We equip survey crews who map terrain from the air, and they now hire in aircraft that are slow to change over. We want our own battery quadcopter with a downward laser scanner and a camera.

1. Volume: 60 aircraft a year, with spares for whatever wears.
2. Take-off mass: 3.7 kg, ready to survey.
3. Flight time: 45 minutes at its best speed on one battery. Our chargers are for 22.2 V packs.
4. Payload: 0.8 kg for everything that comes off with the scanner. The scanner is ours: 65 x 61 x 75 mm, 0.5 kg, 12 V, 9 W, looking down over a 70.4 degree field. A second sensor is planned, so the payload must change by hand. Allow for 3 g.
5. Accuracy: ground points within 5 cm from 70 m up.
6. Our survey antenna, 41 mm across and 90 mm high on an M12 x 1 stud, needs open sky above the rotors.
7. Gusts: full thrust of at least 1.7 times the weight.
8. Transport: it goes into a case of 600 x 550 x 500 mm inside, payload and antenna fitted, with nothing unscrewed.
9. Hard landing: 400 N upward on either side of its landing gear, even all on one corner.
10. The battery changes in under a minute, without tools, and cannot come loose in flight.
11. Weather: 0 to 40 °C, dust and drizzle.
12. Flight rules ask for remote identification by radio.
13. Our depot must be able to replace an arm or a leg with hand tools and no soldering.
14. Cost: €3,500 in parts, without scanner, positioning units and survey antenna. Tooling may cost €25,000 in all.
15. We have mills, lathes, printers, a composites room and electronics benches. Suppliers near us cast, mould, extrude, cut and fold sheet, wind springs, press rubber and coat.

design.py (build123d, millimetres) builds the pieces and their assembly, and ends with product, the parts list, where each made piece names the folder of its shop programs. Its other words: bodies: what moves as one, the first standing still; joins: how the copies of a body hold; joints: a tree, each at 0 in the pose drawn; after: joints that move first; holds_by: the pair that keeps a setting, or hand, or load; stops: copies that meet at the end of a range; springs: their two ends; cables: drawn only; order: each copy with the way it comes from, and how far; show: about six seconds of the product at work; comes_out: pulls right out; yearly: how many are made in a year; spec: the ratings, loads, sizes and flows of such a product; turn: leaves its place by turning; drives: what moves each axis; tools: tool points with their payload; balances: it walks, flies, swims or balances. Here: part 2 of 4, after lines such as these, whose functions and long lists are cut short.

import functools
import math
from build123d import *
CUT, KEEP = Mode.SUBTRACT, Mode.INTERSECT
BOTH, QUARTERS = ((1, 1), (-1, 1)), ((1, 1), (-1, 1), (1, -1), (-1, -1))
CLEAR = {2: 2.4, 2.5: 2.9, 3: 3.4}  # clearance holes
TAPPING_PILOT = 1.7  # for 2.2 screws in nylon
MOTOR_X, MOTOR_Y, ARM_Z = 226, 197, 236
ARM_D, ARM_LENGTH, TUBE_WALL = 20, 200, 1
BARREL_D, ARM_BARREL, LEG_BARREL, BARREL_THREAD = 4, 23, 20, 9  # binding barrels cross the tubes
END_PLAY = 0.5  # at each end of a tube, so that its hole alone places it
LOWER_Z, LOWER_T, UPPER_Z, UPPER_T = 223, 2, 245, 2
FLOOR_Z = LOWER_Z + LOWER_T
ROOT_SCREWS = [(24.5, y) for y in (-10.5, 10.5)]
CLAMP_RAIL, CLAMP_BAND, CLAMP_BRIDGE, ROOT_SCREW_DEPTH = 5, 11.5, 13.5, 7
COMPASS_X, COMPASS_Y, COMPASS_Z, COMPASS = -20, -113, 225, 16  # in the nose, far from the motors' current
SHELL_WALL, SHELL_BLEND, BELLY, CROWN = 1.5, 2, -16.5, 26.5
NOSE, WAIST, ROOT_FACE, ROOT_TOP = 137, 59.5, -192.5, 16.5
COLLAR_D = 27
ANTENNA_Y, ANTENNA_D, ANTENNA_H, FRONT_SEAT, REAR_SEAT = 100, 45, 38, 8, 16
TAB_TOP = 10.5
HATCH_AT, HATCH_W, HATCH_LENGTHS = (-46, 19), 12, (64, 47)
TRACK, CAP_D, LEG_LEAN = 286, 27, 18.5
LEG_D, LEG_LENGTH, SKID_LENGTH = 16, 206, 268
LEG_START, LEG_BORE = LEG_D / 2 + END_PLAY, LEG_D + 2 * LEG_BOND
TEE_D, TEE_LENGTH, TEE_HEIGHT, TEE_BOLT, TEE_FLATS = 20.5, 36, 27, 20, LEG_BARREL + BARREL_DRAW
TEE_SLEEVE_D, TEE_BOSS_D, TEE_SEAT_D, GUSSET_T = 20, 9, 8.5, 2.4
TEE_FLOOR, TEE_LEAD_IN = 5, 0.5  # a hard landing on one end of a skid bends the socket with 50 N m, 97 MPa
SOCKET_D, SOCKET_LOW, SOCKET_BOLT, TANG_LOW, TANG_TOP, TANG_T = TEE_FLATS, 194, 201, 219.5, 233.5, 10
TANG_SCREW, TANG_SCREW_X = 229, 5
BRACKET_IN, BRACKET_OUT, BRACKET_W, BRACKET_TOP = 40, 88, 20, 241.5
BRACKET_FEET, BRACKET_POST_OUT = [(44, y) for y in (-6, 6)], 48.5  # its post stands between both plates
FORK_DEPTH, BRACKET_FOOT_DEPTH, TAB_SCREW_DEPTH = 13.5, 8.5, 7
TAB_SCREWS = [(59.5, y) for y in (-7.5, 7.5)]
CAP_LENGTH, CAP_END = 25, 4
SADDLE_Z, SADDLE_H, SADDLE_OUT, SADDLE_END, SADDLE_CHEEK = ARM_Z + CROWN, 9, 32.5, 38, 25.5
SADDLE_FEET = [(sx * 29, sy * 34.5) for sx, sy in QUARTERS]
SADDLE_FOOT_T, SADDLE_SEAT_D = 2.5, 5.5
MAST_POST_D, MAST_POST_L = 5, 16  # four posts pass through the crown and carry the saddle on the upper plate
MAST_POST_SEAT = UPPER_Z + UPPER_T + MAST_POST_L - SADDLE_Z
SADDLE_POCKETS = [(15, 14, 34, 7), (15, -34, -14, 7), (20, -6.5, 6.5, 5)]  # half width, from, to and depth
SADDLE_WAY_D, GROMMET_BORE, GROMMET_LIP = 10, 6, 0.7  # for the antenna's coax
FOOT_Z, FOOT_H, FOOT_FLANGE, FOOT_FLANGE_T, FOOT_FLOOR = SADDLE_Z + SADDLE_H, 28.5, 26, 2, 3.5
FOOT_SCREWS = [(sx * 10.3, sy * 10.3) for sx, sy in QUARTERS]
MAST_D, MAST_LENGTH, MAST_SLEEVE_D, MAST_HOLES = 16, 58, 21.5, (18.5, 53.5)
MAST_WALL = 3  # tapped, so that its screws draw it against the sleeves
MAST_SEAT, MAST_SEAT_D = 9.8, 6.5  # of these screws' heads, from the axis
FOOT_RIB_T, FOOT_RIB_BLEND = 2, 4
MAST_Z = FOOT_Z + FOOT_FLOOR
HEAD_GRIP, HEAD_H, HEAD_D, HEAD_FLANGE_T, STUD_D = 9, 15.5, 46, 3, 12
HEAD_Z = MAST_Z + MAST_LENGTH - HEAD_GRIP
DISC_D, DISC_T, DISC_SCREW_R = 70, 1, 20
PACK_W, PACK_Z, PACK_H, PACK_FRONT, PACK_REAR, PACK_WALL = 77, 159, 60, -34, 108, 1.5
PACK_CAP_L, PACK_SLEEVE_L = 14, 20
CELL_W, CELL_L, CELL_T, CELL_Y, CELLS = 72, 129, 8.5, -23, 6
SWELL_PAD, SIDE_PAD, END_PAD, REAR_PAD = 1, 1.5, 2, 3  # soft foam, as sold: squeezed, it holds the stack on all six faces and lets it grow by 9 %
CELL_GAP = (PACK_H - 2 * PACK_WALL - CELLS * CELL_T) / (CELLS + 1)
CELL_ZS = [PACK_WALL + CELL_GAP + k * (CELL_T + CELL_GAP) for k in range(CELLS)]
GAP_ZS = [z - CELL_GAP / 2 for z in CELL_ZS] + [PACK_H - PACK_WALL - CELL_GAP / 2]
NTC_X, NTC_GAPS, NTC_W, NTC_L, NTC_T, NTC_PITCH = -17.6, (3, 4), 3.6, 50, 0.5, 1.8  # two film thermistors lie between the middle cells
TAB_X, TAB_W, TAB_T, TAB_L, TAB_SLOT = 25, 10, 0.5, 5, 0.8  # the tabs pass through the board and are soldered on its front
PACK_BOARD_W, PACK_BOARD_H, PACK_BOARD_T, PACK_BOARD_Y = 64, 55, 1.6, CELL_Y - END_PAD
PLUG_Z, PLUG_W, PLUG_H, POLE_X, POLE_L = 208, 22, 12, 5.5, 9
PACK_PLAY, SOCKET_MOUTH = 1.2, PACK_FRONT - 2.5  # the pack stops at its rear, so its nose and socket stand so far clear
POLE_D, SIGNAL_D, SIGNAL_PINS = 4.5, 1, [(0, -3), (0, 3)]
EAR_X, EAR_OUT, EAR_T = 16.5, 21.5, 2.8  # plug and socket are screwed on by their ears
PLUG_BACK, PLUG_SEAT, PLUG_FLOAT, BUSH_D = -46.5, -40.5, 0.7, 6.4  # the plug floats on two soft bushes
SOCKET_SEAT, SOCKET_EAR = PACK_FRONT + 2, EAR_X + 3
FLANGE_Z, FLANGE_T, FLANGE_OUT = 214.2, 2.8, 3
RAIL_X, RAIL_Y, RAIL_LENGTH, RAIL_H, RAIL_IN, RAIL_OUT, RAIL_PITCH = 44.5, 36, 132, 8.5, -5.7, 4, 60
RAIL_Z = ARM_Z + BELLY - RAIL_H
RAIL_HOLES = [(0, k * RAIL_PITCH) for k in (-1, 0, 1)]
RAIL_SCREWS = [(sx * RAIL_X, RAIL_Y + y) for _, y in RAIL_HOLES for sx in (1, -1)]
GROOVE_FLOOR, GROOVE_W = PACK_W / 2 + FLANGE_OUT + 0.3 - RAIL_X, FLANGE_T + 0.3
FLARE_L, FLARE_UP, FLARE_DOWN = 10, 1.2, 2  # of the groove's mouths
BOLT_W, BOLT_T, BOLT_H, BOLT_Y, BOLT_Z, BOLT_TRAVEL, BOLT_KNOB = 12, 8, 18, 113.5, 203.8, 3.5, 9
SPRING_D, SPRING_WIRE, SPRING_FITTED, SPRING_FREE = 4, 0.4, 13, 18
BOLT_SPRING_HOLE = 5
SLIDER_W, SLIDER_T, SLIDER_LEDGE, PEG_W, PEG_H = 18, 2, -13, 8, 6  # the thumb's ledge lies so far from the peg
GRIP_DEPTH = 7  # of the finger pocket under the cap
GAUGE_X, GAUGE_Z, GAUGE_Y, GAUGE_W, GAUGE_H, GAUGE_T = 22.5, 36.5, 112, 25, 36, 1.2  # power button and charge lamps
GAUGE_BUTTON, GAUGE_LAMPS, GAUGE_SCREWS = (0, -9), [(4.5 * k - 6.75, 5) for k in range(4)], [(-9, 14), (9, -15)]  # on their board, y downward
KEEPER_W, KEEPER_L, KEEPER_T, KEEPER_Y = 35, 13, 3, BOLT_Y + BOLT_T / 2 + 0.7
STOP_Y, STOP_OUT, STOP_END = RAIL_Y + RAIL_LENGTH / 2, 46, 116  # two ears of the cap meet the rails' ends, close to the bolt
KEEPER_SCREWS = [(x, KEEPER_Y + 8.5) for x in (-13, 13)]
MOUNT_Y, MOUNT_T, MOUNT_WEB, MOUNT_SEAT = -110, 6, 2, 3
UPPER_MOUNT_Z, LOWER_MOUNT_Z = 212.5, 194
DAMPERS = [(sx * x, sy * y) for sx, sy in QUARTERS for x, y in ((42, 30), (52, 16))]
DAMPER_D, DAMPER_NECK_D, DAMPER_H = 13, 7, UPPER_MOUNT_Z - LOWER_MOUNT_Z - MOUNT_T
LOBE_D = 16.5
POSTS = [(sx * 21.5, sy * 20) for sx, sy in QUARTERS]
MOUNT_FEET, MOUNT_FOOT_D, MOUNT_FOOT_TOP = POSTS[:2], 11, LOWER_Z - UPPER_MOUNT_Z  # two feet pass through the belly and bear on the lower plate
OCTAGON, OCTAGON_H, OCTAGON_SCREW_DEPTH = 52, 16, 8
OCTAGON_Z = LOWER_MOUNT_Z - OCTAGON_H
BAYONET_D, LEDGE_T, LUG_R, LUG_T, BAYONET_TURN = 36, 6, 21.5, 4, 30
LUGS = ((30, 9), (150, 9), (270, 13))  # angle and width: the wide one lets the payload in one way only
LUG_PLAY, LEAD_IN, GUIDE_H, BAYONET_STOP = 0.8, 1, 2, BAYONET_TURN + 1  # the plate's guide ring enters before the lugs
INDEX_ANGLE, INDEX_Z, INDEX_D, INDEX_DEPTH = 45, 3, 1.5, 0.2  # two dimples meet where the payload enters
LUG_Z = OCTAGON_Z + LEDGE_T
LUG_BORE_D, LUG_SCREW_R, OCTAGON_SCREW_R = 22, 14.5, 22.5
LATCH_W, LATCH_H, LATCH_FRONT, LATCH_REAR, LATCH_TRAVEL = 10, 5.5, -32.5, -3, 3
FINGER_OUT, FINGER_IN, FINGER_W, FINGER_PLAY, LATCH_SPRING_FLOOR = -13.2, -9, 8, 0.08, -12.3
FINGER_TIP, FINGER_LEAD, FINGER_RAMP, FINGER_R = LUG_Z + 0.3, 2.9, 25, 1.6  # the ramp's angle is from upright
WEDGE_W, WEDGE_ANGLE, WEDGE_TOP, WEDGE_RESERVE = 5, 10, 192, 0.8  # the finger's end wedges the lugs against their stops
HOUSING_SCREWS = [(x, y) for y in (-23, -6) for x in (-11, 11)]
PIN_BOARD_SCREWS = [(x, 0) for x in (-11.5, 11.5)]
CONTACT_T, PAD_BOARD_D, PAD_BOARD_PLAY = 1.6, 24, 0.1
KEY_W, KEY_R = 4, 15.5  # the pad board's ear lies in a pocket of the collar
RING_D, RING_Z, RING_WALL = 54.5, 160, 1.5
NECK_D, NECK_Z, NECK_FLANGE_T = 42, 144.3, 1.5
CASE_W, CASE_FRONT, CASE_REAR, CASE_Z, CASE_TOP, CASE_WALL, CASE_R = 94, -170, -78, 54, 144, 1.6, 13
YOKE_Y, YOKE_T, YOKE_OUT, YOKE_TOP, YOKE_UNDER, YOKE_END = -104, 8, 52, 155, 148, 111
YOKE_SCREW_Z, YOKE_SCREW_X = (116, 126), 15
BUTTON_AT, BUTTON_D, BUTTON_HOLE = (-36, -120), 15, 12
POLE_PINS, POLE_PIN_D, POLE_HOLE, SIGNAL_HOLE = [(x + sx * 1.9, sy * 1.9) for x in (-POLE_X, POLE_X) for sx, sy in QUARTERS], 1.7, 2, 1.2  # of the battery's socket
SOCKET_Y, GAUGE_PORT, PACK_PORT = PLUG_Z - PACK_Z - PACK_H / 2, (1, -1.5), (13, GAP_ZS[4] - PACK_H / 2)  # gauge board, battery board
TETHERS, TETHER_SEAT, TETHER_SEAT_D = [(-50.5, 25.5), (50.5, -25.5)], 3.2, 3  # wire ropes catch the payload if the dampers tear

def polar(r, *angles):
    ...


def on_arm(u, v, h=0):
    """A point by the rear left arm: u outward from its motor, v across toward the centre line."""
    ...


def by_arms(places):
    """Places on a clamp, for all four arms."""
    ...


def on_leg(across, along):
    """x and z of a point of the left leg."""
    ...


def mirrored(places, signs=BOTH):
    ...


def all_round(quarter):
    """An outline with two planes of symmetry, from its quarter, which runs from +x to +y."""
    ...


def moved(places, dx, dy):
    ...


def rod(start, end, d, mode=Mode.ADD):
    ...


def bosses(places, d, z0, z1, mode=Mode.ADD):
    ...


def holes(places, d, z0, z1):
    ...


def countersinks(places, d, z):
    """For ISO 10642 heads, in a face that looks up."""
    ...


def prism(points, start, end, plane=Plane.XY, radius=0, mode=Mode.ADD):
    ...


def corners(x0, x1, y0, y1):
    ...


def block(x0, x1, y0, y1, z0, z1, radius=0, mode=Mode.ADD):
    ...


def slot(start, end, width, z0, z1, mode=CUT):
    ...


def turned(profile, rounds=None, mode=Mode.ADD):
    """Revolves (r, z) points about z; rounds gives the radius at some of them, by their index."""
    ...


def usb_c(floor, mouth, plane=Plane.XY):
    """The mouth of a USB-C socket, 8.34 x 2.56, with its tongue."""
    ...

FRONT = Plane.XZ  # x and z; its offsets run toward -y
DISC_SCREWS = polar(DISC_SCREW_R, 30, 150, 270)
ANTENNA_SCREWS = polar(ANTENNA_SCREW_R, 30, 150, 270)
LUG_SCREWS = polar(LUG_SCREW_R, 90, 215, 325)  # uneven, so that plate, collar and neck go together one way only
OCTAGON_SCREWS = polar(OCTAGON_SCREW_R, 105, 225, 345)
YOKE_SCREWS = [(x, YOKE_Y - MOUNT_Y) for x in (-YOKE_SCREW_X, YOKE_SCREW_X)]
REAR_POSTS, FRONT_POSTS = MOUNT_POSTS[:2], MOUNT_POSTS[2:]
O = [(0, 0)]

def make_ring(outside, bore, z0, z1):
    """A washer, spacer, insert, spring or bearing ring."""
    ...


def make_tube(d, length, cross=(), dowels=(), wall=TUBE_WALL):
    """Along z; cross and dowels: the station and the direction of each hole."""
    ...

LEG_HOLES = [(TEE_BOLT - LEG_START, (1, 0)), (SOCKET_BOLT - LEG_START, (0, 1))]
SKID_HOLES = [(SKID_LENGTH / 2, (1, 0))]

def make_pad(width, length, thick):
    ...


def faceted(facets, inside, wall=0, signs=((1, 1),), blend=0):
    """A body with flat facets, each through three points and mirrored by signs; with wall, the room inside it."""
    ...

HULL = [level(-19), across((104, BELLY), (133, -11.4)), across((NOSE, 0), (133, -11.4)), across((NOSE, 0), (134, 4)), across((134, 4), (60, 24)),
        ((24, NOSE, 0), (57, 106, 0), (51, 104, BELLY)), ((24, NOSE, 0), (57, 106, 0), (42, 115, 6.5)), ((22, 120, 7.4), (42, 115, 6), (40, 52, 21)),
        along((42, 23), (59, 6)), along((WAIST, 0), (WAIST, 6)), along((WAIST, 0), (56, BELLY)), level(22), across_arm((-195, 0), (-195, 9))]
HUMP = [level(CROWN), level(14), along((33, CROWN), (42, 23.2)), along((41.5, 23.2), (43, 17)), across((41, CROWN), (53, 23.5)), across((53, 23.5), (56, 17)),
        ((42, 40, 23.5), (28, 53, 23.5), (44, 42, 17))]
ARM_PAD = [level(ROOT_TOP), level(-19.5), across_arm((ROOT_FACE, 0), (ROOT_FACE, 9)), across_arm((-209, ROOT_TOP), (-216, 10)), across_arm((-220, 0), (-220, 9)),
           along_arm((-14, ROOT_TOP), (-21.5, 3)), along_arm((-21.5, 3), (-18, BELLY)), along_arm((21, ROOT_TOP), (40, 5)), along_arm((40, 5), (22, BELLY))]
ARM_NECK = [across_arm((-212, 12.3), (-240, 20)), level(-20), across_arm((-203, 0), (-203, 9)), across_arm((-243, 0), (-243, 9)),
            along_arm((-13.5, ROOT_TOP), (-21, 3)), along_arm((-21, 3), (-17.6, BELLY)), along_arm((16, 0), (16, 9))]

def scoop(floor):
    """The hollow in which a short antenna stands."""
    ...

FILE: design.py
@functools.cache
def shell_body(wall=0):
    """The outside of both shells; with wall, the room so far inside it."""
    blend = 0 if wall else SHELL_BLEND
    roots = [faceted(ARM_PAD, on_arm(-205, 0), wall, blend=blend), faceted(ARM_NECK, on_arm(-220, 0), wall, blend=blend)]
    with BuildPart() as body:
        add(roots)
        mirror(about=Plane.YZ)
        mirror(about=Plane.XZ)
        add(faceted(HULL, (0, 0, 0), wall, QUARTERS, blend))
        add(faceted(HUMP, (0, 0, 20), wall, QUARTERS, blend / 2))
        add(faceted(scoop(FRONT_SEAT), (0, 100, 30), -wall, BOTH), rotation=(0, 0, 180), mode=CUT)
        add(faceted(scoop(REAR_SEAT), (0, 100, 30), -wall, BOTH), mode=CUT)
        for y, seat in ((-ANTENNA_Y, FRONT_SEAT), (ANTENNA_Y, REAR_SEAT)):
            with Locations((0, y, seat - 5 - wall)):
                Cone(ANTENNA_D / 2 + 3 - wall, ANTENNA_D / 2 + 0.5 - wall, 10)
        split(bisect_by=Plane.XY.offset(BELLY + wall), keep=Keep.TOP)
    return body.part


@functools.cache
def shell_skin():
    """Both shells as one, with what the parting runs through."""
    ends = [[(sx * x, sy * y, 0) for x, y, _ in (on_arm(u, 0) for u in (ROOT_FACE - 1, ROOT_FACE + 2.5, ROOT_FACE - 6, ROOT_FACE + 6))] for sx, sy in QUARTERS]
    with BuildPart() as openings:
        for _, _, start, end in ends:
            rod(start, end, ARM_D + 0.6)
        for side in (1, -1):
            block(side * 52, side * 70, -BRACKET_W / 2 - 0.3, BRACKET_W / 2 + 0.3, FLOOR_Z - ARM_Z - 0.3, BRACKET_TOP - ARM_Z)
    with BuildPart() as skin:
        add(shell_body())
        for start, end, _, _ in ends:
            rod(start, end, COLLAR_D)
        add(shell_body(SHELL_WALL), mode=CUT)
        add(openings.part, mode=CUT)
    return skin.part, openings.part


HATCH_PLANE = Plane((HATCH_AT[0], 0, HATCH_AT[1]), x_dir=(0, -1, 0), z_dir=(-1, 0, 1))
HATCH_WINDOW, HATCH_RIM, HATCH_CATCH, BARB_T, BARB_CATCH = (36, 6), 3.5, 6.5, 0.9, 0.5
SERVICE_W, SERVICE_T, SERVICE_L = 10, 4.4, 6.5  # the USB-C socket behind the hatch


def make_top_shell():
    skin, _ = shell_skin()
    tab_low, (long, wide) = BRACKET_TOP - ARM_Z, HATCH_WINDOW
    with BuildPart() as tab:
        prism([(51, tab_low), (64.5, tab_low), (64.5, 7), (63, TAB_TOP), (51, TAB_TOP)], -20, 20, FRONT)
        prism([(50, -20), (56, -20), (65, -16.5), (65, 16.5), (56, 20), (50, 20)], 0, 20, mode=KEEP)
    with BuildPart() as shell:
        add(skin)
        split(bisect_by=Plane.XY, keep=Keep.TOP)
        with PolarLocations(0, 2):
            add(tab.part)
        bosses(by_arms(ROOT_SCREWS), 7, CLAMP_BRIDGE, ROOT_TOP - 1)
        holes(SADDLE_FEET, MAST_POST_D + 0.8, CROWN - 3, CROWN + 1)
        for places, z in ((by_arms(ROOT_SCREWS), ROOT_TOP), (mirrored(TAB_SCREWS), TAB_TOP)):
            holes(places, CLEAR[2.5], z - 5, z)
            countersinks(places, 2.5, z)
        for y, seat in ((-ANTENNA_Y, FRONT_SEAT), (ANTENNA_Y, REAR_SEAT)):
            holes([(0, y)], 10, seat - 3, seat + 1)
            holes(moved(ANTENNA_SCREWS, 0, y), CLEAR[2.5], seat - 3, seat + 1)
        holes(O, 8, CROWN - 3, CROWN + 1)
        prism(corners(-long / 2 - 2, long / 2 + 2, -wide / 2 - 1.2, wide / 2 + 1.2), -HATCH_RIM, -1, HATCH_PLANE, 1)
        prism(corners(-10, 10, -HATCH_W / 2 - 2, 0), -2.5, -1, HATCH_PLANE, 1)
        prism(corners(-8, 8, -HATCH_W / 2 - 0.3, -wide / 2 - 0.8), -1, 1, HATCH_PLANE, 0.6, CUT)  # for a fingernail
        for side in (1, -1):
            prism(corners(side * (long / 2 - 1), side * (long / 2 + 2), -wide / 2, wide / 2), -HATCH_CATCH, -1, HATCH_PLANE)
            prism(corners(side * (SERVICE_W / 2 + 2), side * long / 2, -wide / 2, wide / 2), -HATCH_CATCH, 1, HATCH_PLANE, 0.6, CUT)
        prism(corners(-SERVICE_W / 2 - 0.05, SERVICE_W / 2 + 0.05, -SERVICE_T / 2 - 0.05, SERVICE_T / 2 + 0.05), -5, 1, HATCH_PLANE, 1, CUT)
    return shell.part


def lip_room(wall):
    """The room just above the parting that the top shell can be lifted off."""
    with BuildPart() as room:
        add(shell_body(wall))
        extrude(section(shell_body(wall), Plane.XY, mode=Mode.PRIVATE), amount=1.8, dir=(0, 0, 1), mode=KEEP)
    return room.part


def make_bottom_shell():
    skin, openings = shell_skin()
    plate, mount, seat = LOWER_Z - ARM_Z, UPPER_MOUNT_Z + MOUNT_T - ARM_Z, BELLY + KEEPER_T
    plug, half, ear = PLUG_Z - ARM_Z, PLUG_H / 2 + PLUG_FLOAT, EAR_OUT + PLUG_FLOAT
    with BuildPart() as lip:  # locates the top shell
        add(shell_body(SHELL_WALL - 0.3))
        block(-90, 90, -NOSE, NOSE, -2, 0, mode=KEEP)
        add(shell_body(SHELL_WALL + 1.3), mode=CUT)
        add(lip_room(SHELL_WALL + 0.25))
        add(lip_room(SHELL_WALL + 1.3), mode=CUT)
        add(openings, mode=CUT)
        for signs in QUARTERS:  # broken at the arms
            prism(mirrored([on_arm(u, v)[:2] for u, v in corners(ROOT_FACE - 19, ROOT_FACE + 8, -24, 20)], [signs]), -3, 3, mode=CUT)
    with BuildPart() as shell:
        add(skin)
        split(bisect_by=Plane.XY, keep=Keep.BOTTOM)
        add(lip.part)
        bosses(RAIL_SCREWS, 7, BELLY + 1, plate)
        bosses(FRONT_POSTS, 7, mount, -9)
        holes(RAIL_SCREWS + FRONT_POSTS, CLEAR[3], mount, -8)
        holes(REAR_POSTS, MOUNT_FOOT_D + 1, mount, plate)  # for the damper bracket's feet
        holes(FRONT_POSTS, 4, -13, -9)
        block(-ear - 1.5, ear + 1.5, PLUG_BACK - PLUG_FLOAT - 1.5, PACK_FRONT - PACK_PLAY, plug - half - 1.5, BELLY + 1, 1)  # the plug's shroud
        block(-PLUG_W / 2 - PLUG_FLOAT, PLUG_W / 2 + PLUG_FLOAT, PLUG_BACK - PLUG_FLOAT, PACK_FRONT + 2, plug - half, plate, mode=CUT)
        block(-ear, ear, PLUG_SEAT, PACK_FRONT, plug - half, plug + half, mode=CUT)
        for x in (-EAR_X, EAR_X):
            rod((x, PLUG_SEAT, plug), (x, PLUG_SEAT - 5, plug), 4, CUT)
        block(-KEEPER_W / 2 - 1.8, KEEPER_W / 2 + 1.8, 106, KEEPER_Y + KEEPER_L, seat, seat + 4.5)  # seat of the battery's keeper
        block(-KEEPER_W / 2 - 0.3, KEEPER_W / 2 + 0.3, BOLT_Y - BOLT_T / 2 - 0.5, NOSE, BELLY, seat, mode=CUT)
        holes(KEEPER_SCREWS, 3.5, seat, seat + 5)
        half, shelf = COMPASS / 2, COMPASS_Z - ARM_Z  # for the compass
        prism(moved([(half, -4.6), (half, 0), (-half, 0), (-half, -1.8)], COMPASS_Y, shelf), COMPASS_X - half, COMPASS_X + half, Plane.YZ)
        holes([(0, MOUNT_Y)], 12, BELLY, -11)  # payload cables
        for x in (-33, -28, -23, 23, 28, 33):  # cooling air
            slot((x, -69), (x, -52), 2, BELLY, BELLY + SHELL_WALL + 0.1)
            slot((x, 108), (x, 120), 2, BELLY, -11)
    return shell.part


def make_hatch():
    (top, bottom), half, (long, wide) = HATCH_LENGTHS, HATCH_W / 2, HATCH_WINDOW
    with BuildPart() as hatch:
        prism([(-bottom / 2, -half), (-9, -half), (-7, 2 - half), (7, 2 - half), (9, -half), (bottom / 2, -half), (top / 2, half - 2), (top / 2 - 1, half - 0.6), (1 - top / 2, half - 0.6), (-top / 2, half - 2)], 0, 1.2)
        prism([(half - 3, 1.2), (half, 1.2), (half, 0.7)], -top, top, Plane.YZ, mode=CUT)  # bevel along its upper edge
        for side in (1, -1):  # two barbs
            edge, out, catch = long / 2 - 0.1, long / 2 + BARB_CATCH, -HATCH_CATCH - 0.05
            barb = [(edge - BARB_T, 0), (edge - BARB_T, catch - 2), (edge - 0.1, catch - 2), (out, catch - 0.7), (out, catch - 0.3), (edge, catch), (edge, 0)]
            prism([(side * x, z) for x, z in barb], 0.8 - wide / 2, wide / 2 - 0.8, FRONT)
            block(side * 8, side * 14, 0.2 - wide / 2, wide / 2 - 0.2, -1, 0)
    return hatch.part


def make_service_socket():
    with BuildPart() as socket:
        block(-SERVICE_W / 2, SERVICE_W / 2, -SERVICE_T / 2, SERVICE_T / 2, -SERVICE_L, 0, 1)
        usb_c(0.3 - SERVICE_L, 0)
    return socket.part


def make_short_antenna():
    r = ANTENNA_D / 2
    with BuildPart() as antenna:
        turned([(0, -6), (3.2, -6), (3.2, 0), (r, 0), (r, 8), (r - 0.7, 9.2), (r - 2.2, ANTENNA_H), (0, ANTENNA_H)], {6: 1.2})
        add(make_ring(ANTENNA_D, ANTENNA_D - 4.8, ANTENNA_H - 2.4, ANTENNA_H - 2), mode=CUT)  # the lid's seam
        block(-0.3, 0.3, -r, 2.4 - r, ANTENNA_H - 5, ANTENNA_H - 1, mode=CUT)  # points to the nose
        holes(O, 2.4, -6, -3.5)  # MMCX socket
        holes(ANTENNA_SCREWS, 2.5, 0, 6)
    return antenna.part


# Mast

def saddle_body():
    out, end = SADDLE_OUT, SADDLE_END
    with BuildPart() as saddle:
        with BuildSketch(FRONT) as ridge:
            Polygon((-out, 0), (out, 0), (out, SADDLE_FOOT_T), (25, SADDLE_FOOT_T), (15, SADDLE_H), (-15, SADDLE_H), (-25, SADDLE_FOOT_T), (-out, SADDLE_FOOT_T), align=None)
            fillet(ridge.vertices().filter_by(lambda v: abs(v.X) < 30), 6)
        extrude(amount=end, both=True)
        with BuildSketch(Plane.YZ):
            with BuildLine():
                ThreePointArc((-end, 0), (0, SADDLE_H - 0.3), (end, 0))
                Line((end, 0), (-end, 0))
            make_face()
        extrude(amount=SADDLE_CHEEK, both=True)
        prism(all_round([(24, 16), (out, 31), (out, end)]), 0, SADDLE_H, radius=3.5, mode=KEEP)
    return saddle.part


def make_saddle():
    with BuildPart() as saddle:
        add(saddle_body())
        holes(SADDLE_FEET, CLEAR[2.5], 0, SADDLE_H)
        holes(SADDLE_FEET, SADDLE_SEAT_D, SADDLE_FOOT_T, SADDLE_H)
        holes(SADDLE_FEET, SADDLE_SEAT_D, 0, MAST_POST_SEAT)
        for half, y0, y1, depth in SADDLE_POCKETS:
            block(-half, half, y0, y1, 0, depth, 3.5, CUT)
        holes(FOOT_SCREWS, 2, 0, SADDLE_H)
        holes(O, SADDLE_WAY_D, 0, SADDLE_H)
    return saddle.part


def make_grommet():
    bore, neck, low, high = GROMMET_BORE / 2, SADDLE_WAY_D / 2, SADDLE_POCKETS[-1][-1], SADDLE_H
    lip = neck + GROMMET_LIP
    with BuildPart() as grommet:
        turned([(bore, low - 1.5), (neck, low - 1.5), (lip, low), (neck, low), (neck, high), (lip, high), (lip, high + 1), (bore, high + 1)])
    return grommet.part


FOOT_OUTSIDE = [(17, 0), (17, FOOT_FLANGE_T), (12.9, FOOT_FLANGE_T), (11.3, FOOT_H)]  # the ribs' crests
FOOT_INSIDE = [(8.55, FOOT_H), (8.05, FOOT_H - 0.5), (8.05, FOOT_FLOOR), (6, FOOT_FLOOR), (6, 0)]
HEAD_OUTSIDE = [(MAST_SLEEVE_D / 2 - 0.5, 0), (MAST_SLEEVE_D / 2, 0.5), (MAST_SLEEVE_D / 2, 10), (14, HEAD_H - HEAD_FLANGE_T), (HEAD_D / 2, HEAD_H - HEAD_FLANGE_T), (HEAD_D / 2, HEAD_H)]
HEAD_INSIDE = [(STUD_D / 2, HEAD_H), (STUD_D / 2, HEAD_GRIP), (8.05, HEAD_GRIP), (8.05, 0.5), (8.55, 0)]
FOOT_PIN, HEAD_PIN = FOOT_FLOOR + MAST_HOLES[0], MAST_Z + MAST_HOLES[1] - HEAD_Z


def mast_screw_hole(z):
    rod((0, 0, z), (0, -MAST_D, z), 3.2, CUT)
    rod((0, -MAST_SEAT, z), (0, -MAST_D, z), MAST_SEAT_D, CUT)


def make_mast_foot():
    with BuildPart() as foot:
        turned(FOOT_OUTSIDE + FOOT_INSIDE)
        block(-FOOT_FLANGE / 2, FOOT_FLANGE / 2, -FOOT_FLANGE / 2, FOOT_FLANGE / 2, 0, FOOT_H, mode=KEEP)
        with BuildSketch(Plane.XY.offset(FOOT_FLANGE_T)) as flanks:  # leave a rib on either side
            Circle(FOOT_FLANGE)
            Circle(MAST_SLEEVE_D / 2, mode=CUT)
            Rectangle(3 * FOOT_FLANGE, FOOT_RIB_T, mode=CUT)
            fillet(flanks.vertices().filter_by(lambda v: abs(v.X) < MAST_SLEEVE_D / 2), FOOT_RIB_BLEND)
        extrude(amount=FOOT_H, mode=CUT)
        holes(FOOT_SCREWS, 2.2, 0, FOOT_FLANGE_T)
        mast_screw_hole(FOOT_PIN)
    return foot.part


def make_mast_tube():
    with BuildPart() as tube:
        add(make_tube(MAST_D, MAST_LENGTH, wall=MAST_WALL))
        for z in MAST_HOLES:
            rod((0, 0, z), (0, -MAST_D, z), 3, CUT)
    return tube.part


def make_mast_head():
    with BuildPart() as head:
        turned(HEAD_OUTSIDE + HEAD_INSIDE)
        holes(DISC_SCREWS, 2.5, 0, HEAD_H)
        mast_screw_hole(HEAD_PIN)
    return head.part


def make_ground_disc():
    with BuildPart() as disc:
        add(make_ring(DISC_D, STUD_D + 0.4, 0, DISC_T))
        holes(DISC_SCREWS, CLEAR[2.5], 0, DISC_T)
    return disc.part

def make_mast_antenna():
    with BuildPart() as antenna:
        turned([(0, -7), (STUD_D / 2, -7), (STUD_D / 2, 0), (14, 0), (14, 2), (13.4, 2.5), (14, 3), (14, 7.5), (17, 7.5), (17, 10), (20.5, 10), (20.5, 18),
                (19, 60), (17.2, 82), (8, 90), (0, 90)], {10: 0.8, 12: 200, 13: 5, 14: 4})
        holes(O, 2.4, -7, -4.5)  # MMCX socket: its plug swivels while the antenna is screwed in
    return antenna.part


# Landing gear

def make_leg_tube():
    return make_tube(LEG_D, LEG_LENGTH, LEG_HOLES)


def make_skid_tube():
    return make_tube(LEG_D, SKID_LENGTH, SKID_HOLES)


def tee_body():
    half = TEE_LENGTH / 2
    with BuildPart() as tee:
        rod((0, -half, 0), (0, half, 0), TEE_SLEEVE_D)
        bosses(O, TEE_D, 0, TEE_HEIGHT)
        prism([(1 - half, 9), (half - 1, 9), (9.5, 19), (-9.5, 19)], -GUSSET_T / 2, GUSSET_T / 2, Plane.YZ)
        rod((-TEE_FLATS / 2, 0, 0), (TEE_FLATS / 2, 0, 0), TEE_BOSS_D)
    return tee.part


def make_tee():
    half, bore = TEE_LENGTH / 2, LEG_BORE / 2
    with BuildPart() as tee:
        add(tee_body())
        rod((0, -half, 0), (0, half, 0), LEG_BORE, CUT)
        holes(O, LEG_BORE, TEE_FLOOR, TEE_HEIGHT)
        for mouth, out in (((0, half, 0), (0, 1, 0)), ((0, -half, 0), (0, -1, 0)), ((0, 0, TEE_HEIGHT), (0, 0, 1))):
            with Locations(Plane(mouth, z_dir=out)):
                Cone(bore, bore + TEE_LEAD_IN, TEE_LEAD_IN, align=(Align.CENTER, Align.CENTER, Align.MAX), mode=CUT)
        for z in (0, TEE_BOLT):
            rod((-TEE_D, 0, z), (TEE_D, 0, z), BARREL_D + 0.1, CUT)
            for side in (1, -1):
                rod((side * TEE_FLATS / 2, 0, z), (side * TEE_D, 0, z), TEE_SEAT_D, CUT)
    return tee.part


CAP_OUTSIDE = [(0, 0), (10.8, 0), (CAP_D / 2, 6), (CAP_D / 2, 12.5), (CAP_D / 2 - 0.9, 13.7), (CAP_D / 2, 15), (CAP_D / 2, 18), (10.3, 22), (10, CAP_LENGTH)]
CAP_BORE = LEG_D - 0.5  # grips the tube


def make_skid_cap():
    with BuildPart() as cap:
        turned(CAP_OUTSIDE + [(CAP_BORE / 2, CAP_LENGTH), (CAP_BORE / 2, CAP_END), (0, CAP_END)], {1: 0.8, 2: 2, 6: 2})
    return cap.part


SOCKET_H, SOCKET_DEPTH = TANG_TOP - SOCKET_LOW, LEG_START + LEG_LENGTH + END_PLAY - SOCKET_LOW
SOCKET_OUTSIDE = [(SOCKET_D / 2 - 0.5, 0), (SOCKET_D / 2, 0.5), (SOCKET_D / 2, SOCKET_H), (0, SOCKET_H)]
SOCKET_INSIDE = [(0, SOCKET_DEPTH), (LEG_BORE / 2, SOCKET_DEPTH), (LEG_BORE / 2, 0.5), (LEG_BORE / 2 + 0.5, 0)]


def make_leg_socket():
    with BuildPart() as socket:
        turned(SOCKET_OUTSIDE + SOCKET_INSIDE)
        for side in (1, -1):
            block(-SOCKET_D, SOCKET_D, side * (TANG_T / 2 - 0.03), side * SOCKET_D, TANG_LOW - SOCKET_LOW, SOCKET_H, mode=CUT)
            rod((side * TANG_SCREW_X, -SOCKET_D, TANG_SCREW - SOCKET_LOW), (side * TANG_SCREW_X, SOCKET_D, TANG_SCREW - SOCKET_LOW), 3.1, CUT)
        rod((0, -SOCKET_D, SOCKET_BOLT - SOCKET_LOW), (0, SOCKET_D, SOCKET_BOLT - SOCKET_LOW), BARREL_D, CUT)
    return socket.part


TANG_SCREWS = [(x, z - FLOOR_Z) for x, z in (on_leg(side * TANG_SCREW_X, TANG_SCREW) for side in (1, -1))]
BRACKET_H, FRAME_H = BRACKET_TOP - FLOOR_Z, UPPER_Z - FLOOR_Z


def make_leg_bracket():
    half = BRACKET_W / 2
    with BuildPart() as bracket:
        with BuildSketch(FRONT.offset(-half)) as side:
            Polygon((BRACKET_IN, 0), (78, 0), (BRACKET_OUT + 2, BRACKET_H), (BRACKET_IN, BRACKET_H), align=None)
            fillet(side.vertices().group_by(Axis.X)[-1] + side.vertices().group_by(Axis.X)[-2], 2)
        extrude(amount=BRACKET_W)
        block(BRACKET_IN, BRACKET_POST_OUT, -half, half, 0, FRAME_H)
        block(55, 100, -TANG_T / 2, TANG_T / 2, 0, FORK_DEPTH, 3.5, CUT)
        block(80, 100, -TANG_T / 2, TANG_T / 2, 0, BRACKET_H, 3.5, CUT)
        for x, z in TANG_SCREWS:
            rod((x, -half, z), (x, 0, z), 3.1, CUT)
            rod((x, 0, z), (x, half, z), 3, CUT)
        holes(BRACKET_FEET, 3, 0, BRACKET_FOOT_DEPTH)
        holes(BRACKET_FEET, 3, FRAME_H - BRACKET_FOOT_DEPTH, FRAME_H)
        holes(TAB_SCREWS, 2.5, BRACKET_H - TAB_SCREW_DEPTH, BRACKET_H)
    return bracket.part


# Battery, heights from its underside

PACK_PLUG, PACK_BOARD_FRONT, CAP_REAR = PLUG_Z - PACK_Z, PACK_BOARD_Y - PACK_BOARD_T, PACK_REAR + PACK_CAP_L
TAB_SLOTS = [(x, z + (CELL_T - PACK_H) / 2) for z in CELL_ZS for x in (-TAB_X, TAB_X)]
NTC_ZS, NTC_HOLE = [GAP_ZS[k] - (CELL_GAP - NTC_T) / 2 for k in NTC_GAPS], 0.6  # each lies on the cell below
NTC_PINS = [(NTC_X + side * NTC_PITCH / 2, z - PACK_H / 2) for z in NTC_ZS for side in (-1, 1)]


def make_battery_case():
    half, wall, low, high = PACK_W / 2, PACK_WALL, FLANGE_Z - PACK_Z, FLANGE_Z + FLANGE_T - PACK_Z
    with BuildPart() as flange:  # runs in a rail; its nose is tapered both ways
        prism([(half - 1, -26), (half + 1, -26), (half + FLANGE_OUT, -22), (half + FLANGE_OUT, 100), (half - 1, 100)], low, high)
        prism([(-26, low + 0.9), (-18, low), (100, low), (100, high), (-18, high), (-26, high - 0.9)], 0, PACK_W, Plane.YZ, mode=KEEP)
        mirror(about=Plane.YZ)
    with BuildPart() as case:
        prism([(half, PACK_REAR), (-half, PACK_REAR), (-half, -27), (-24, PACK_FRONT), (24, PACK_FRONT), (half, -27)], 0, PACK_H)
        fillet(case.edges().filter_by(Axis.Y), 1.5)
        prism(moved([(0, -1), (2, 0), (0, 0)], PACK_FRONT, PACK_H), -half, half, Plane.YZ, mode=CUT)  # finds its way under the tail
        prism([(half - wall, PACK_REAR), (wall - half, PACK_REAR), (wall - half, -26), (-23.6, PACK_FRONT + wall), (23.6, PACK_FRONT + wall), (half - wall, -26)], wall, PACK_H - wall, mode=CUT)
        chamfer(case.faces().sort_by(Axis.Y)[-1].inner_wires()[0].edges(), 0.5)  # leads the stack's foam in
        add(flange.part)
        block(-SOCKET_EAR - 2, SOCKET_EAR + 2, PACK_FRONT + 1, SOCKET_SEAT, PACK_PLUG - PLUG_H / 2 - 2, PACK_H - 1)  # the socket's seat
        block(-PLUG_W / 2 - 0.1, PLUG_W / 2 + 0.1, PACK_FRONT, SOCKET_SEAT, PACK_PLUG - PLUG_H / 2 - 0.1, PACK_PLUG + PLUG_H / 2 + 0.1, mode=CUT)
        for side in (1, -1):
            with Locations(Plane((side * EAR_X, PACK_FRONT, PACK_PLUG), z_dir=(0, -1, 0))):
                CounterSinkHole(CLEAR[2.5] / 2, 2.8, 4, 90)
            block(side * (PACK_BOARD_W / 2 - 1.5), side * (PACK_BOARD_W / 2 + 1), -29, PACK_BOARD_FRONT, 1, PACK_H / 2)  # the board's lower half bears here
    return case.part


def on_gauge(places):
    """From the gauge board to the cap's x and z."""
    return [(GAUGE_X + x, GAUGE_Z - y) for x, y in places]


def make_battery_cap():
    half, rear, bolt = PACK_W / 2 + PACK_WALL + 0.1, CAP_REAR, BOLT_Z - PACK_Z
    floor, knob, face = bolt + BOLT_SPRING_HOLE - SPRING_FITTED, bolt + BOLT_KNOB, GAUGE_Y + GAUGE_T
    with BuildPart() as cap:
        prism([(-half, -1.6), (half, -1.6), (half, PACK_H), (-half, PACK_H)], -rear, -PACK_REAR, FRONT, 3)
        chamfer(cap.edges().group_by(Axis.Y)[-1], 1.2)
        prism([(-half, -1.6), (half, -1.6), (half, RAIL_Z - PACK_Z - 2), (-half, RAIL_Z - PACK_Z - 2)], -PACK_REAR, PACK_SLEEVE_L - PACK_REAR, FRONT, 1)
        block(PACK_WALL - half, half - PACK_WALL, 0, PACK_REAR, -0.1, PACK_H, mode=CUT)
        for side in (1, -1):
            ear = [(PACK_W / 2 + 0.3, STOP_Y), (STOP_OUT, STOP_Y), (STOP_OUT, PACK_REAR), (half - 0.6, STOP_END), (PACK_W / 2 + 0.3, STOP_END)]
            prism([(side * x, y) for x, y in ear], RAIL_Z - PACK_Z, PACK_H - 3)
        block(-35, 35, PACK_REAR + PACK_WALL, rear - 2.5, -2, GRIP_DEPTH, 3, CUT)
        for x0, x1, z1 in ((-37, -8, PACK_H - PACK_WALL), (8, 37, PACK_H - PACK_WALL), (-6.5, 6.5, floor - 4)):
            block(x0, x1, PACK_REAR, rear - CASE_WALL, GRIP_DEPTH + PACK_WALL, z1, mode=CUT)
        block(-BOLT_W / 2 - 0.2, BOLT_W / 2 + 0.2, BOLT_Y - BOLT_T / 2 - 0.2, BOLT_Y + BOLT_T / 2 + 0.2, bolt - BOLT_TRAVEL - 0.5, PACK_H, mode=CUT)
        holes([(0, BOLT_Y)], SPRING_D + 0.6, floor, bolt)
        block(-PEG_W / 2 - 0.3, PEG_W / 2 + 0.3, BOLT_Y, rear, knob - PEG_H / 2 - BOLT_TRAVEL, knob + PEG_H / 2, mode=CUT)
        for x, z in on_gauge(GAUGE_SCREWS):
            rod((x, face, z), (x, rear - 1, z), 5)
            rod((x, face, z), (x, rear - 2, z), TAPPING_PILOT, CUT)
        for (x, z), d in zip(on_gauge([GAUGE_BUTTON] + GAUGE_LAMPS), [BUTTON_HOLE] + [2] * len(GAUGE_LAMPS)):
            rod((x, rear - 3, z), (x, rear, z), d, CUT)
        for x in (-27, -23, -19):  # gas vents
            block(x - 0.6, x + 0.6, rear - 3, rear, 12, 22, mode=CUT)
    return cap.part


def make_gauge_board():
    with BuildPart() as board:
        block(-GAUGE_W / 2, GAUGE_W / 2, -GAUGE_H / 2, GAUGE_H / 2, 0, GAUGE_T, 2)
        holes(GAUGE_SCREWS, 2.4, 0, GAUGE_T)
    return board.part


def make_cell():
    with BuildPart() as cell:
        block(-CELL_W / 2, CELL_W / 2, 0, CELL_L, 0, CELL_T)
        fillet(cell.edges().filter_by(Axis.Y), 2)
        for x in (-TAB_X, TAB_X):
            block(x - TAB_W / 2, x + TAB_W / 2, -TAB_L, 0, (CELL_T - TAB_T) / 2, (CELL_T + TAB_T) / 2)
    return cell.part


def make_swell_pad():
    with BuildPart() as pad:
        add(make_pad(CELL_W - 4, CELL_L - 4, SWELL_PAD))
        block(NTC_X - NTC_W, NTC_X + NTC_W, -CELL_L, NTC_L - CELL_L / 2, 0, SWELL_PAD, 1.5, CUT)  # room for a thermistor
    return pad.part


def make_side_pad():
    return make_pad(CELL_ZS[-1] + CELL_T - CELL_ZS[0] - 4, CELL_L - 14, SIDE_PAD)


def make_end_pad(thick=END_PAD):
    return make_pad(2 * (-NTC_X - NTC_W), PACK_BOARD_H - 1, thick)


def make_thermistor():
    """From the board's rear face; its pins are soldered in the board."""
    pin = PACK_BOARD_T + 0.5
    with BuildPart() as thermistor:
        block(-NTC_W / 2, NTC_W / 2, 0, NTC_L - pin, -NTC_T / 2, NTC_T / 2, 0.8)
        for x in (-NTC_PITCH / 2, NTC_PITCH / 2):
            rod((x, -pin, 0), (x, 1, 0), 0.4)
    return thermistor.part


def make_battery_board():
    half = PACK_BOARD_W / 2
    with BuildPart() as board:
        block(-half, half, -PACK_BOARD_H / 2, PACK_BOARD_H / 2, 0, PACK_BOARD_T, 2)
        slot((half - 0.5, PACK_PORT[1]), (half + 4, PACK_PORT[1]), 4, 0, PACK_BOARD_T)  # the gauge's lead passes here
        holes(moved(POLE_PINS, 0, SOCKET_Y), POLE_HOLE, 0, PACK_BOARD_T)
        holes(moved(SIGNAL_PINS, 0, SOCKET_Y), SIGNAL_HOLE, 0, PACK_BOARD_T)
        holes(NTC_PINS, NTC_HOLE, 0, PACK_BOARD_T)
        for x, y in TAB_SLOTS:
            slot((x - TAB_W / 2, y), (x + TAB_W / 2, y), TAB_SLOT, 0, PACK_BOARD_T)
    return board.part


def make_battery_socket():
    mouth, half = SOCKET_MOUTH, PLUG_H / 2
    with BuildPart() as socket:
        block(-PLUG_W / 2, PLUG_W / 2, mouth, PACK_BOARD_FRONT, -half, half)
        block(-SOCKET_EAR, SOCKET_EAR, SOCKET_SEAT, SOCKET_SEAT + EAR_T, -4, 4)
        for (x, z), d in [((x, 0), POLE_D) for x in (-POLE_X, POLE_X)] + [(place, SIGNAL_D) for place in SIGNAL_PINS]:
            with Locations(Plane((x, mouth, z), z_dir=(0, -1, 0))):
                CounterSinkHole(d / 2 + 0.025, d / 2 + PLUG_FLOAT, POLE_L + 0.3, 90)
        for x in (-EAR_X, EAR_X):
            rod((x, SOCKET_SEAT, 0), (x, SOCKET_SEAT + EAR_T, 0), 2.5, CUT)
        for (x, z), d in [(place, POLE_PIN_D) for place in POLE_PINS] + [(place, SIGNAL_D) for place in SIGNAL_PINS]:
            rod((x, PACK_BOARD_FRONT, z), (x, PACK_BOARD_Y, z), d)
    return socket.part


def make_battery_bolt():
    half = BOLT_T / 2
    with BuildPart() as bolt:
        prism([(-half, 0), (half, 0), (half, BOLT_H), (2.8 - half, BOLT_H), (-half, BOLT_H - 2.8)], -BOLT_W / 2, BOLT_W / 2, Plane.YZ)
        holes(O, SPRING_D + 0.5, 0, BOLT_SPRING_HOLE)
        rod((0, -half, BOLT_KNOB), (0, half, BOLT_KNOB), 3, CUT)
    return bolt.part


SLIDER_REACH = PACK_REAR + PACK_CAP_L + 0.25 - BOLT_Y - BOLT_T / 2


def make_bolt_knob():
    """A thumb slider, from the foot of its peg."""
    face, low = SLIDER_REACH + SLIDER_T, SLIDER_LEDGE - 3
    with BuildPart() as knob:
        block(-PEG_W / 2, PEG_W / 2, 0, face, -PEG_H / 2, PEG_H / 2)
        prism(corners(-SLIDER_W / 2, SLIDER_W / 2, low, 5), -face, -SLIDER_REACH, FRONT, 1.5)
        block(-SLIDER_W / 2, SLIDER_W / 2, SLIDER_REACH, face + 8, low, SLIDER_LEDGE, 1.5)
        for y in (2.5, 4.5, 6.5):  # ribs
            rod((2 - SLIDER_W / 2, face + y, SLIDER_LEDGE), (SLIDER_W / 2 - 2, face + y, SLIDER_LEDGE), 1.2)
        with Locations(Plane((0, face, 0), z_dir=(0, 1, 0))):
            CounterSinkHole(CLEAR[3] / 2, 3.36, face, 90)
    return knob.part


def make_keeper():
    """Lies face down under the tail."""
    with BuildPart() as keeper:
        block(-KEEPER_W / 2, KEEPER_W / 2, KEEPER_Y, KEEPER_Y + KEEPER_L, 0, KEEPER_T, 2)
        holes(KEEPER_SCREWS, CLEAR[2.5], 0, KEEPER_T)
        countersinks(KEEPER_SCREWS, 2.5, KEEPER_T)
    return keeper.part


def make_rail():
    half, groove = RAIL_LENGTH / 2, FLANGE_Z - RAIL_Z
    with BuildPart() as rail:
        prism([(RAIL_IN, 1.5 - half), (RAIL_IN + 1.5, -half), (RAIL_OUT, -half), (RAIL_OUT, half), (RAIL_IN + 1.5, half), (RAIL_IN, half - 1.5)], 0, RAIL_H)
        side = [(half, GROOVE_W / 2 + FLARE_UP), (half - FLARE_L, GROOVE_W / 2)]
        upper = side + [(-y, z) for y, z in side[::-1]]
        lower = [(-half, -GROOVE_W / 2 - FLARE_DOWN), (FLARE_L - half, -GROOVE_W / 2), (half - FLARE_L, -GROOVE_W / 2), (half, -GROOVE_W / 2 - FLARE_DOWN)]
        prism(moved(upper + lower, 0, groove + GROOVE_W / 2), RAIL_IN, GROOVE_FLOOR, Plane.YZ, mode=CUT)
        holes(RAIL_HOLES, 3.2, 0, RAIL_H)
    return rail.part


# Damped mount and coupling

EAR_WINDOW = [(28, 9.5), (43, 11), (42, 20), (33, 25), (28, 24)]
EAR_MIDDLE = tuple(sum(values) / len(EAR_WINDOW) for values in zip(*EAR_WINDOW))


def mount_outline(front):
    """Both brackets: a middle plate with four ears, each for two dampers."""
    with BuildSketch() as outline:
        Polygon(*all_round([(29, 6), (52, 8.5), (58, 20), (48, 35), (38, 37), (25, front - 1.5), (19, front)]), align=None)
        fillet(outline.vertices().filter_by(lambda v: abs(v.X) < 30), 3.5)
        with Locations(*DAMPERS):
            Circle(LOBE_D / 2)
    return outline.sketch


def make_upper_mount():
    with BuildPart() as mount:
        extrude(mount_outline(27), amount=MOUNT_T)
        prism(all_round([(23, 10), (13, 21)]), 0, MOUNT_T, radius=4, mode=CUT)
        holes(DAMPERS, DAMPER_NECK_D, 0, MOUNT_T)
        holes(DAMPERS, DAMPER_D, MOUNT_WEB, MOUNT_T)
        for sx, sy in QUARTERS:
            prism([(sx * x, sy * y) for x, y in EAR_WINDOW], 0, MOUNT_T, radius=2.2, mode=CUT)
        bosses(MOUNT_FEET, MOUNT_FOOT_D, MOUNT_T, MOUNT_FOOT_TOP)
        holes(POSTS, CLEAR[3], 0, MOUNT_FOOT_TOP)
        holes(TETHERS, 2, 0, MOUNT_T)
        holes(TETHERS, TETHER_SEAT_D, MOUNT_T - TETHER_SEAT, MOUNT_T)
        holes(POSTS, 6, 0, MOUNT_SEAT)
    return mount.part


MOUNT_WAY = (0, 4)  # cables to the spring pins
MOUNT_POCKET = [(15, 3.5), (15, -8.5), (10, -12.5), (10, -19.5), (26, -19.5), (26, 24), (19, 26.5)]  # its left half


def make_lower_mount():
    with BuildPart() as mount:
        extrude(mount_outline(29), amount=MOUNT_T)
        holes(DAMPERS, DAMPER_NECK_D, 0, MOUNT_T)
        holes(DAMPERS, DAMPER_D, 0, MOUNT_T - MOUNT_WEB)
        for sx, sy in QUARTERS:
            prism([(sx * x, sy * y) for x, y in EAR_WINDOW], 0, MOUNT_T, radius=2.2, mode=CUT)
        prism(MOUNT_POCKET + [(-x, y) for x, y in MOUNT_POCKET[::-1]], MOUNT_WEB, MOUNT_T, radius=2.2, mode=CUT)
        block(-8, 8, MOUNT_WAY[1] - 6, MOUNT_WAY[1] + 6, 0, MOUNT_T, 3, CUT)
        block(-(FINGER_W + FINGER_PLAY) / 2, (FINGER_W + FINGER_PLAY) / 2, FINGER_OUT - WEDGE_RESERVE, FINGER_IN + LATCH_TRAVEL, 0, MOUNT_T, FINGER_R, CUT)  # guides the finger
        holes(OCTAGON_SCREWS, CLEAR[3], 0, MOUNT_T)
        holes(POSTS, CLEAR[3], 0, MOUNT_T)  # a key reaches the mount's screws through these
        holes(HOUSING_SCREWS, 2.5, 0, MOUNT_T)
        holes(TETHERS, 2, 0, MOUNT_T)
        holes(TETHERS, TETHER_SEAT_D, 0, TETHER_SEAT)
        holes(PIN_BOARD_SCREWS, 2, 0, MOUNT_T)
    return mount.part


def damper_outside():
    r, neck, rib = DAMPER_D / 2, DAMPER_NECK_D / 2, DAMPER_H / 3
    low = [(neck + 0.3, -MOUNT_WEB - 2), (5, -MOUNT_WEB - 0.8), (5, -MOUNT_WEB), (neck, -MOUNT_WEB), (neck, 0)]
    ribs = [point for k in range(3) for point in ((r - 1.7, k * rib), (r, (k + 0.3) * rib), (r, (k + 0.7) * rib))]
    return low + ribs + [(r - 1.7, DAMPER_H)] + [(x, DAMPER_H - z) for x, z in low[::-1]]


DAMPER_BORE = 4


def make_damper():
    outside = damper_outside()
    with BuildPart() as damper:
        turned(outside + [(DAMPER_BORE / 2, outside[-1][1]), (DAMPER_BORE / 2, outside[0][1])], {k: 1.5 for k in (6, 7, 9, 10, 12, 13)})
    return damper.part


def lug_way(swing):
    """The room in which the three lugs go up, or swing to their stops."""
    with BuildSketch() as way:
        for angle, wide in LUGS:
            with PolarLocations(15, 1, angle + BAYONET_TURN):
                Rectangle(20, wide + LUG_PLAY)
            if swing:
                with PolarLocations(15, 1, angle):
                    Rectangle(20, wide + 0.06)
                Polygon((0, 0), *polar(30, angle, angle + BAYONET_TURN), align=None)
        Circle(LUG_R + 0.5, mode=KEEP)
        fillet(way.vertices().filter_by(lambda v: abs(math.hypot(v.X, v.Y) - LUG_R - 0.5) < 0.01 and abs(v.Y) > 0.01), 2.1)
    return way.sketch


def dimple(r, angle, z):
    (x, y), = polar(1, angle)
    with Locations(Plane(((r - INDEX_DEPTH) * x, (r - INDEX_DEPTH) * y, z), z_dir=(x, y, 0))):
        Cylinder(INDEX_D / 2, 1, align=(Align.CENTER, Align.CENTER, Align.MIN), mode=CUT)
        Cone(0, INDEX_D / 2, 0.3 * INDEX_D, align=(Align.CENTER, Align.CENTER, Align.MAX), mode=CUT)


def make_octagon():
    with BuildPart() as socket:
        with BuildSketch():
            RegularPolygon(OCTAGON / 2, 8, major_radius=False, rotation=22.5)
        extrude(amount=OCTAGON_H)
        holes(O, BAYONET_D, 0, OCTAGON_H)
        extrude(lug_way(False), amount=OCTAGON_H, mode=CUT)
        chamfer(socket.faces().sort_by(Axis.Z)[0].inner_wires()[0].edges(), LEAD_IN)
        extrude(Pos(0, 0, LEDGE_T) * lug_way(True), amount=OCTAGON_H, mode=CUT)
        dimple(OCTAGON / 2, INDEX_ANGLE, INDEX_Z)
        holes(OCTAGON_SCREWS, 3, OCTAGON_H - OCTAGON_SCREW_DEPTH, OCTAGON_H)
    return socket.part


def wedge(nose, play=0):
    """The plan of the finger's end, from a place along y; play widens it on the side that bears no load."""
    def half(y):
        return WEDGE_W / 2 + (y - FINGER_OUT) * math.tan(math.radians(WEDGE_ANGLE))
    return [(-half(nose), nose), (half(nose) + play, nose), (half(FINGER_IN) + play, FINGER_IN), (-half(FINGER_IN), FINGER_IN)]


GUIDE_D, GUIDE_TOP, GUIDE_NOTCH = BAYONET_D - 0.4, LUG_T + GUIDE_H, 5.5


def make_bayonet_plate():
    r, bore = GUIDE_D / 2, LUG_BORE_D / 2
    with BuildPart() as plate:
        with BuildSketch() as lugs:
            for angle, wide in LUGS:
                with PolarLocations(15, 1, angle):
                    Rectangle(20, wide)
            Circle(LUG_R, mode=KEEP)
            fillet(lugs.vertices().filter_by(lambda v: math.hypot(v.X, v.Y) > LUG_R - 0.01), 2.2)
            Circle(bore + 1, mode=CUT)
        extrude(amount=LUG_T)
        turned([(bore, 0), (r, 0), (r, GUIDE_TOP - LEAD_IN), (r - LEAD_IN, GUIDE_TOP), (bore + LEAD_IN, GUIDE_TOP), (bore, GUIDE_TOP - LEAD_IN)])
        prism(wedge(FINGER_OUT - WEDGE_RESERVE - 1.4, 0.3), 0, GUIDE_TOP, radius=1.3, mode=CUT)  # notch for the latch
        for x, y in LUG_SCREWS:
            slot((x / 2, y / 2), (1.5 * x, 1.5 * y), GUIDE_NOTCH, LUG_T, GUIDE_TOP)
        holes(LUG_SCREWS, 2.7, 0, LUG_T)
    return plate.part


LATCH_Z = LOWER_MOUNT_Z + MOUNT_T
RAMP_H = FINGER_LEAD / math.tan(math.radians(FINGER_RAMP))


def make_latch():
    tip, shoulder = FINGER_TIP - LATCH_Z, WEDGE_TOP - LATCH_Z
    with BuildPart() as latch:
        block(-LATCH_W / 2, LATCH_W / 2, LATCH_FRONT, LATCH_REAR, 0, LATCH_H)
        block(-FINGER_W / 2, FINGER_W / 2, FINGER_OUT, FINGER_IN, tip, 0, FINGER_R)
        with BuildSketch(Plane.XY.offset(tip)):
            Circle(-LATCH_FRONT)
            Polygon(*wedge(FINGER_OUT), align=None, mode=CUT)
        extrude(amount=shoulder - tip, mode=CUT)
        prism(moved([(0, 0), (FINGER_LEAD, 0), (0, RAMP_H)], FINGER_OUT, tip), -LATCH_W, LATCH_W, Plane.YZ, mode=CUT)
        rod((0, LATCH_SPRING_FLOOR, LATCH_H / 2), (0, LATCH_REAR, LATCH_H / 2), SPRING_D + 0.2, CUT)
    return latch.part


def make_latch_housing():
    seat = LATCH_SPRING_FLOOR + SPRING_FITTED
    with BuildPart() as housing:
        block(-8, 8, LATCH_FRONT + LATCH_TRAVEL + 0.2, seat + 2, 0, 8.3, 1)
        for pair in (HOUSING_SCREWS[:2], HOUSING_SCREWS[2:]):
            slot(*pair, 6.5, 0, 2.5, Mode.ADD)
        block(-LATCH_W / 2 - 0.2, LATCH_W / 2 + 0.2, LATCH_FRONT, seat, 0, LATCH_H + 0.2, mode=CUT)
        holes(HOUSING_SCREWS, CLEAR[2.5], 0, 3)
    return housing.part


def make_pin_board():
    with BuildPart() as board:
        block(-14.5, 14.5, -5.5, 10, 0, CONTACT_T, 3)
        holes(PIN_BOARD_SCREWS, 2.2, 0, CONTACT_T)
    return board.part


PIN_ROWS, PIN_PITCH = (-1.27, 1.27), 2.54
PINS = [((k - 2.5) * PIN_PITCH, y) for k in range(6) for y in PIN_ROWS]


def make_spring_pins():
    high = LOWER_MOUNT_Z - CONTACT_T - LUG_Z
    with BuildPart() as pins:
        block(-7.7, 7.7, -2.6, 2.6, 3, high)
        bosses(PINS, 1.1, 0, 3)
    return pins.part


def keyed_disc(play=0):
    with BuildSketch() as disc:
        Circle(PAD_BOARD_D / 2 + play)
        SlotCenterPoint((KEY_R / 2, 0), (KEY_R - KEY_W / 2, 0), KEY_W + 2 * play)
        fillet(disc.vertices().filter_by(lambda v: 0 < v.X < PAD_BOARD_D / 2 + play and v.Y), 1 - play)
    return disc.sketch


def make_pad_board():
    with BuildPart() as board:
        extrude(keyed_disc(), amount=CONTACT_T)
    return board.part


RING_H, SPIGOT_TOP = OCTAGON_Z - 0.1 - RING_Z, LUG_Z - RING_Z
RING_OUTSIDE = [(RING_D / 2, 0), (RING_D / 2, RING_H - 0.5), (RING_D / 2 - 0.5, RING_H), (BAYONET_D / 2 - 0.04, RING_H), (BAYONET_D / 2 - 0.04, SPIGOT_TOP - 0.6), (BAYONET_D / 2 - 0.6, SPIGOT_TOP)]
RING_INSIDE = [(PAD_BOARD_D / 2 + PAD_BOARD_PLAY, SPIGOT_TOP), (PAD_BOARD_D / 2 + PAD_BOARD_PLAY, SPIGOT_TOP - CONTACT_T), (LUG_BORE_D / 2, SPIGOT_TOP - CONTACT_T), (LUG_BORE_D / 2, RING_H - 2),
               (RING_D / 2 - RING_WALL, RING_H - 2), (RING_D / 2 - RING_WALL, 0)]


def make_collar():
    with BuildPart() as collar:
        turned(RING_OUTSIDE + RING_INSIDE)
        extrude(Pos(0, 0, SPIGOT_TOP - CONTACT_T) * keyed_disc(PAD_BOARD_PLAY), amount=CONTACT_T, mode=CUT)
        holes(LUG_SCREWS, 2.7, 0, SPIGOT_TOP)
        dimple(RING_D / 2, INDEX_ANGLE - BAYONET_TURN, RING_H - INDEX_Z)
    return collar.part


NECK_H, NECK_WEB = RING_Z - NECK_Z, YOKE_TOP - NECK_Z
NECK_TOP = NECK_H + 2.5
NECK_OUTSIDE = [(NECK_D / 2, 0), (NECK_D / 2, NECK_H - NECK_FLANGE_T), (RING_D / 2, NECK_H - NECK_FLANGE_T), (RING_D / 2, NECK_H),
                (RING_D / 2 - RING_WALL - 0.04, NECK_H), (RING_D / 2 - RING_WALL - 0.04, NECK_H + 0.7), (RING_D / 2 - RING_WALL - 0.4, NECK_H + 1), (19, NECK_H + 1), (19, NECK_TOP)]
NECK_INSIDE = [(LUG_BORE_D / 2, NECK_TOP), (LUG_BORE_D / 2, NECK_WEB), (NECK_D / 2 - RING_WALL, NECK_WEB), (NECK_D / 2 - RING_WALL, 0)]

def make_neck():
    y = YOKE_Y - MOUNT_Y
    with BuildPart() as neck:
        turned(NECK_OUTSIDE + NECK_INSIDE)
        block(-NECK_D, NECK_D, y - YOKE_T / 2 - 0.05, y + YOKE_T / 2 + 0.05, 0, NECK_WEB, mode=CUT)
        holes(LUG_SCREWS, 2.5, NECK_WEB, NECK_TOP)
        holes(YOKE_SCREWS, 3, NECK_WEB, NECK_TOP)
    return neck.part


# Payload

YOKE_IN = CASE_W / 2


def make_yoke():
    right = [(YOKE_IN, YOKE_END), (YOKE_OUT - 1.5, YOKE_END), (YOKE_OUT, YOKE_END + 3), (YOKE_OUT, YOKE_TOP - 4), (28, YOKE_TOP)]
    under = [(30, YOKE_UNDER), (YOKE_IN, YOKE_UNDER - 1)]
    with BuildPart() as yoke:
        with BuildSketch(FRONT.offset(-YOKE_T / 2)) as outline:
            Polygon(*right, *[(-x, z) for x, z in right[::-1] + under[::-1]], *under, align=None)
            fillet(outline.vertices().filter_by(lambda v: abs(v.X) > YOKE_OUT - 0.1 and v.Y > CASE_TOP), 6)
            fillet(outline.vertices().filter_by(lambda v: abs(abs(v.X) - YOKE_IN) < 0.01 and CASE_TOP < v.Y < YOKE_UNDER), 2.5)
        extrude(amount=YOKE_T)
        holes([(x, 0) for x, _ in YOKE_SCREWS], CLEAR[3], YOKE_UNDER, YOKE_TOP)
        for side, z in [(side, z) for side in (1, -1) for z in YOKE_SCREW_Z]:
            with Locations(Plane((side * YOKE_OUT, 0, z), z_dir=(side, 0, 0))):
                CounterSinkHole(CLEAR[3] / 2, 3.36, 6, 90)
    return yoke.part
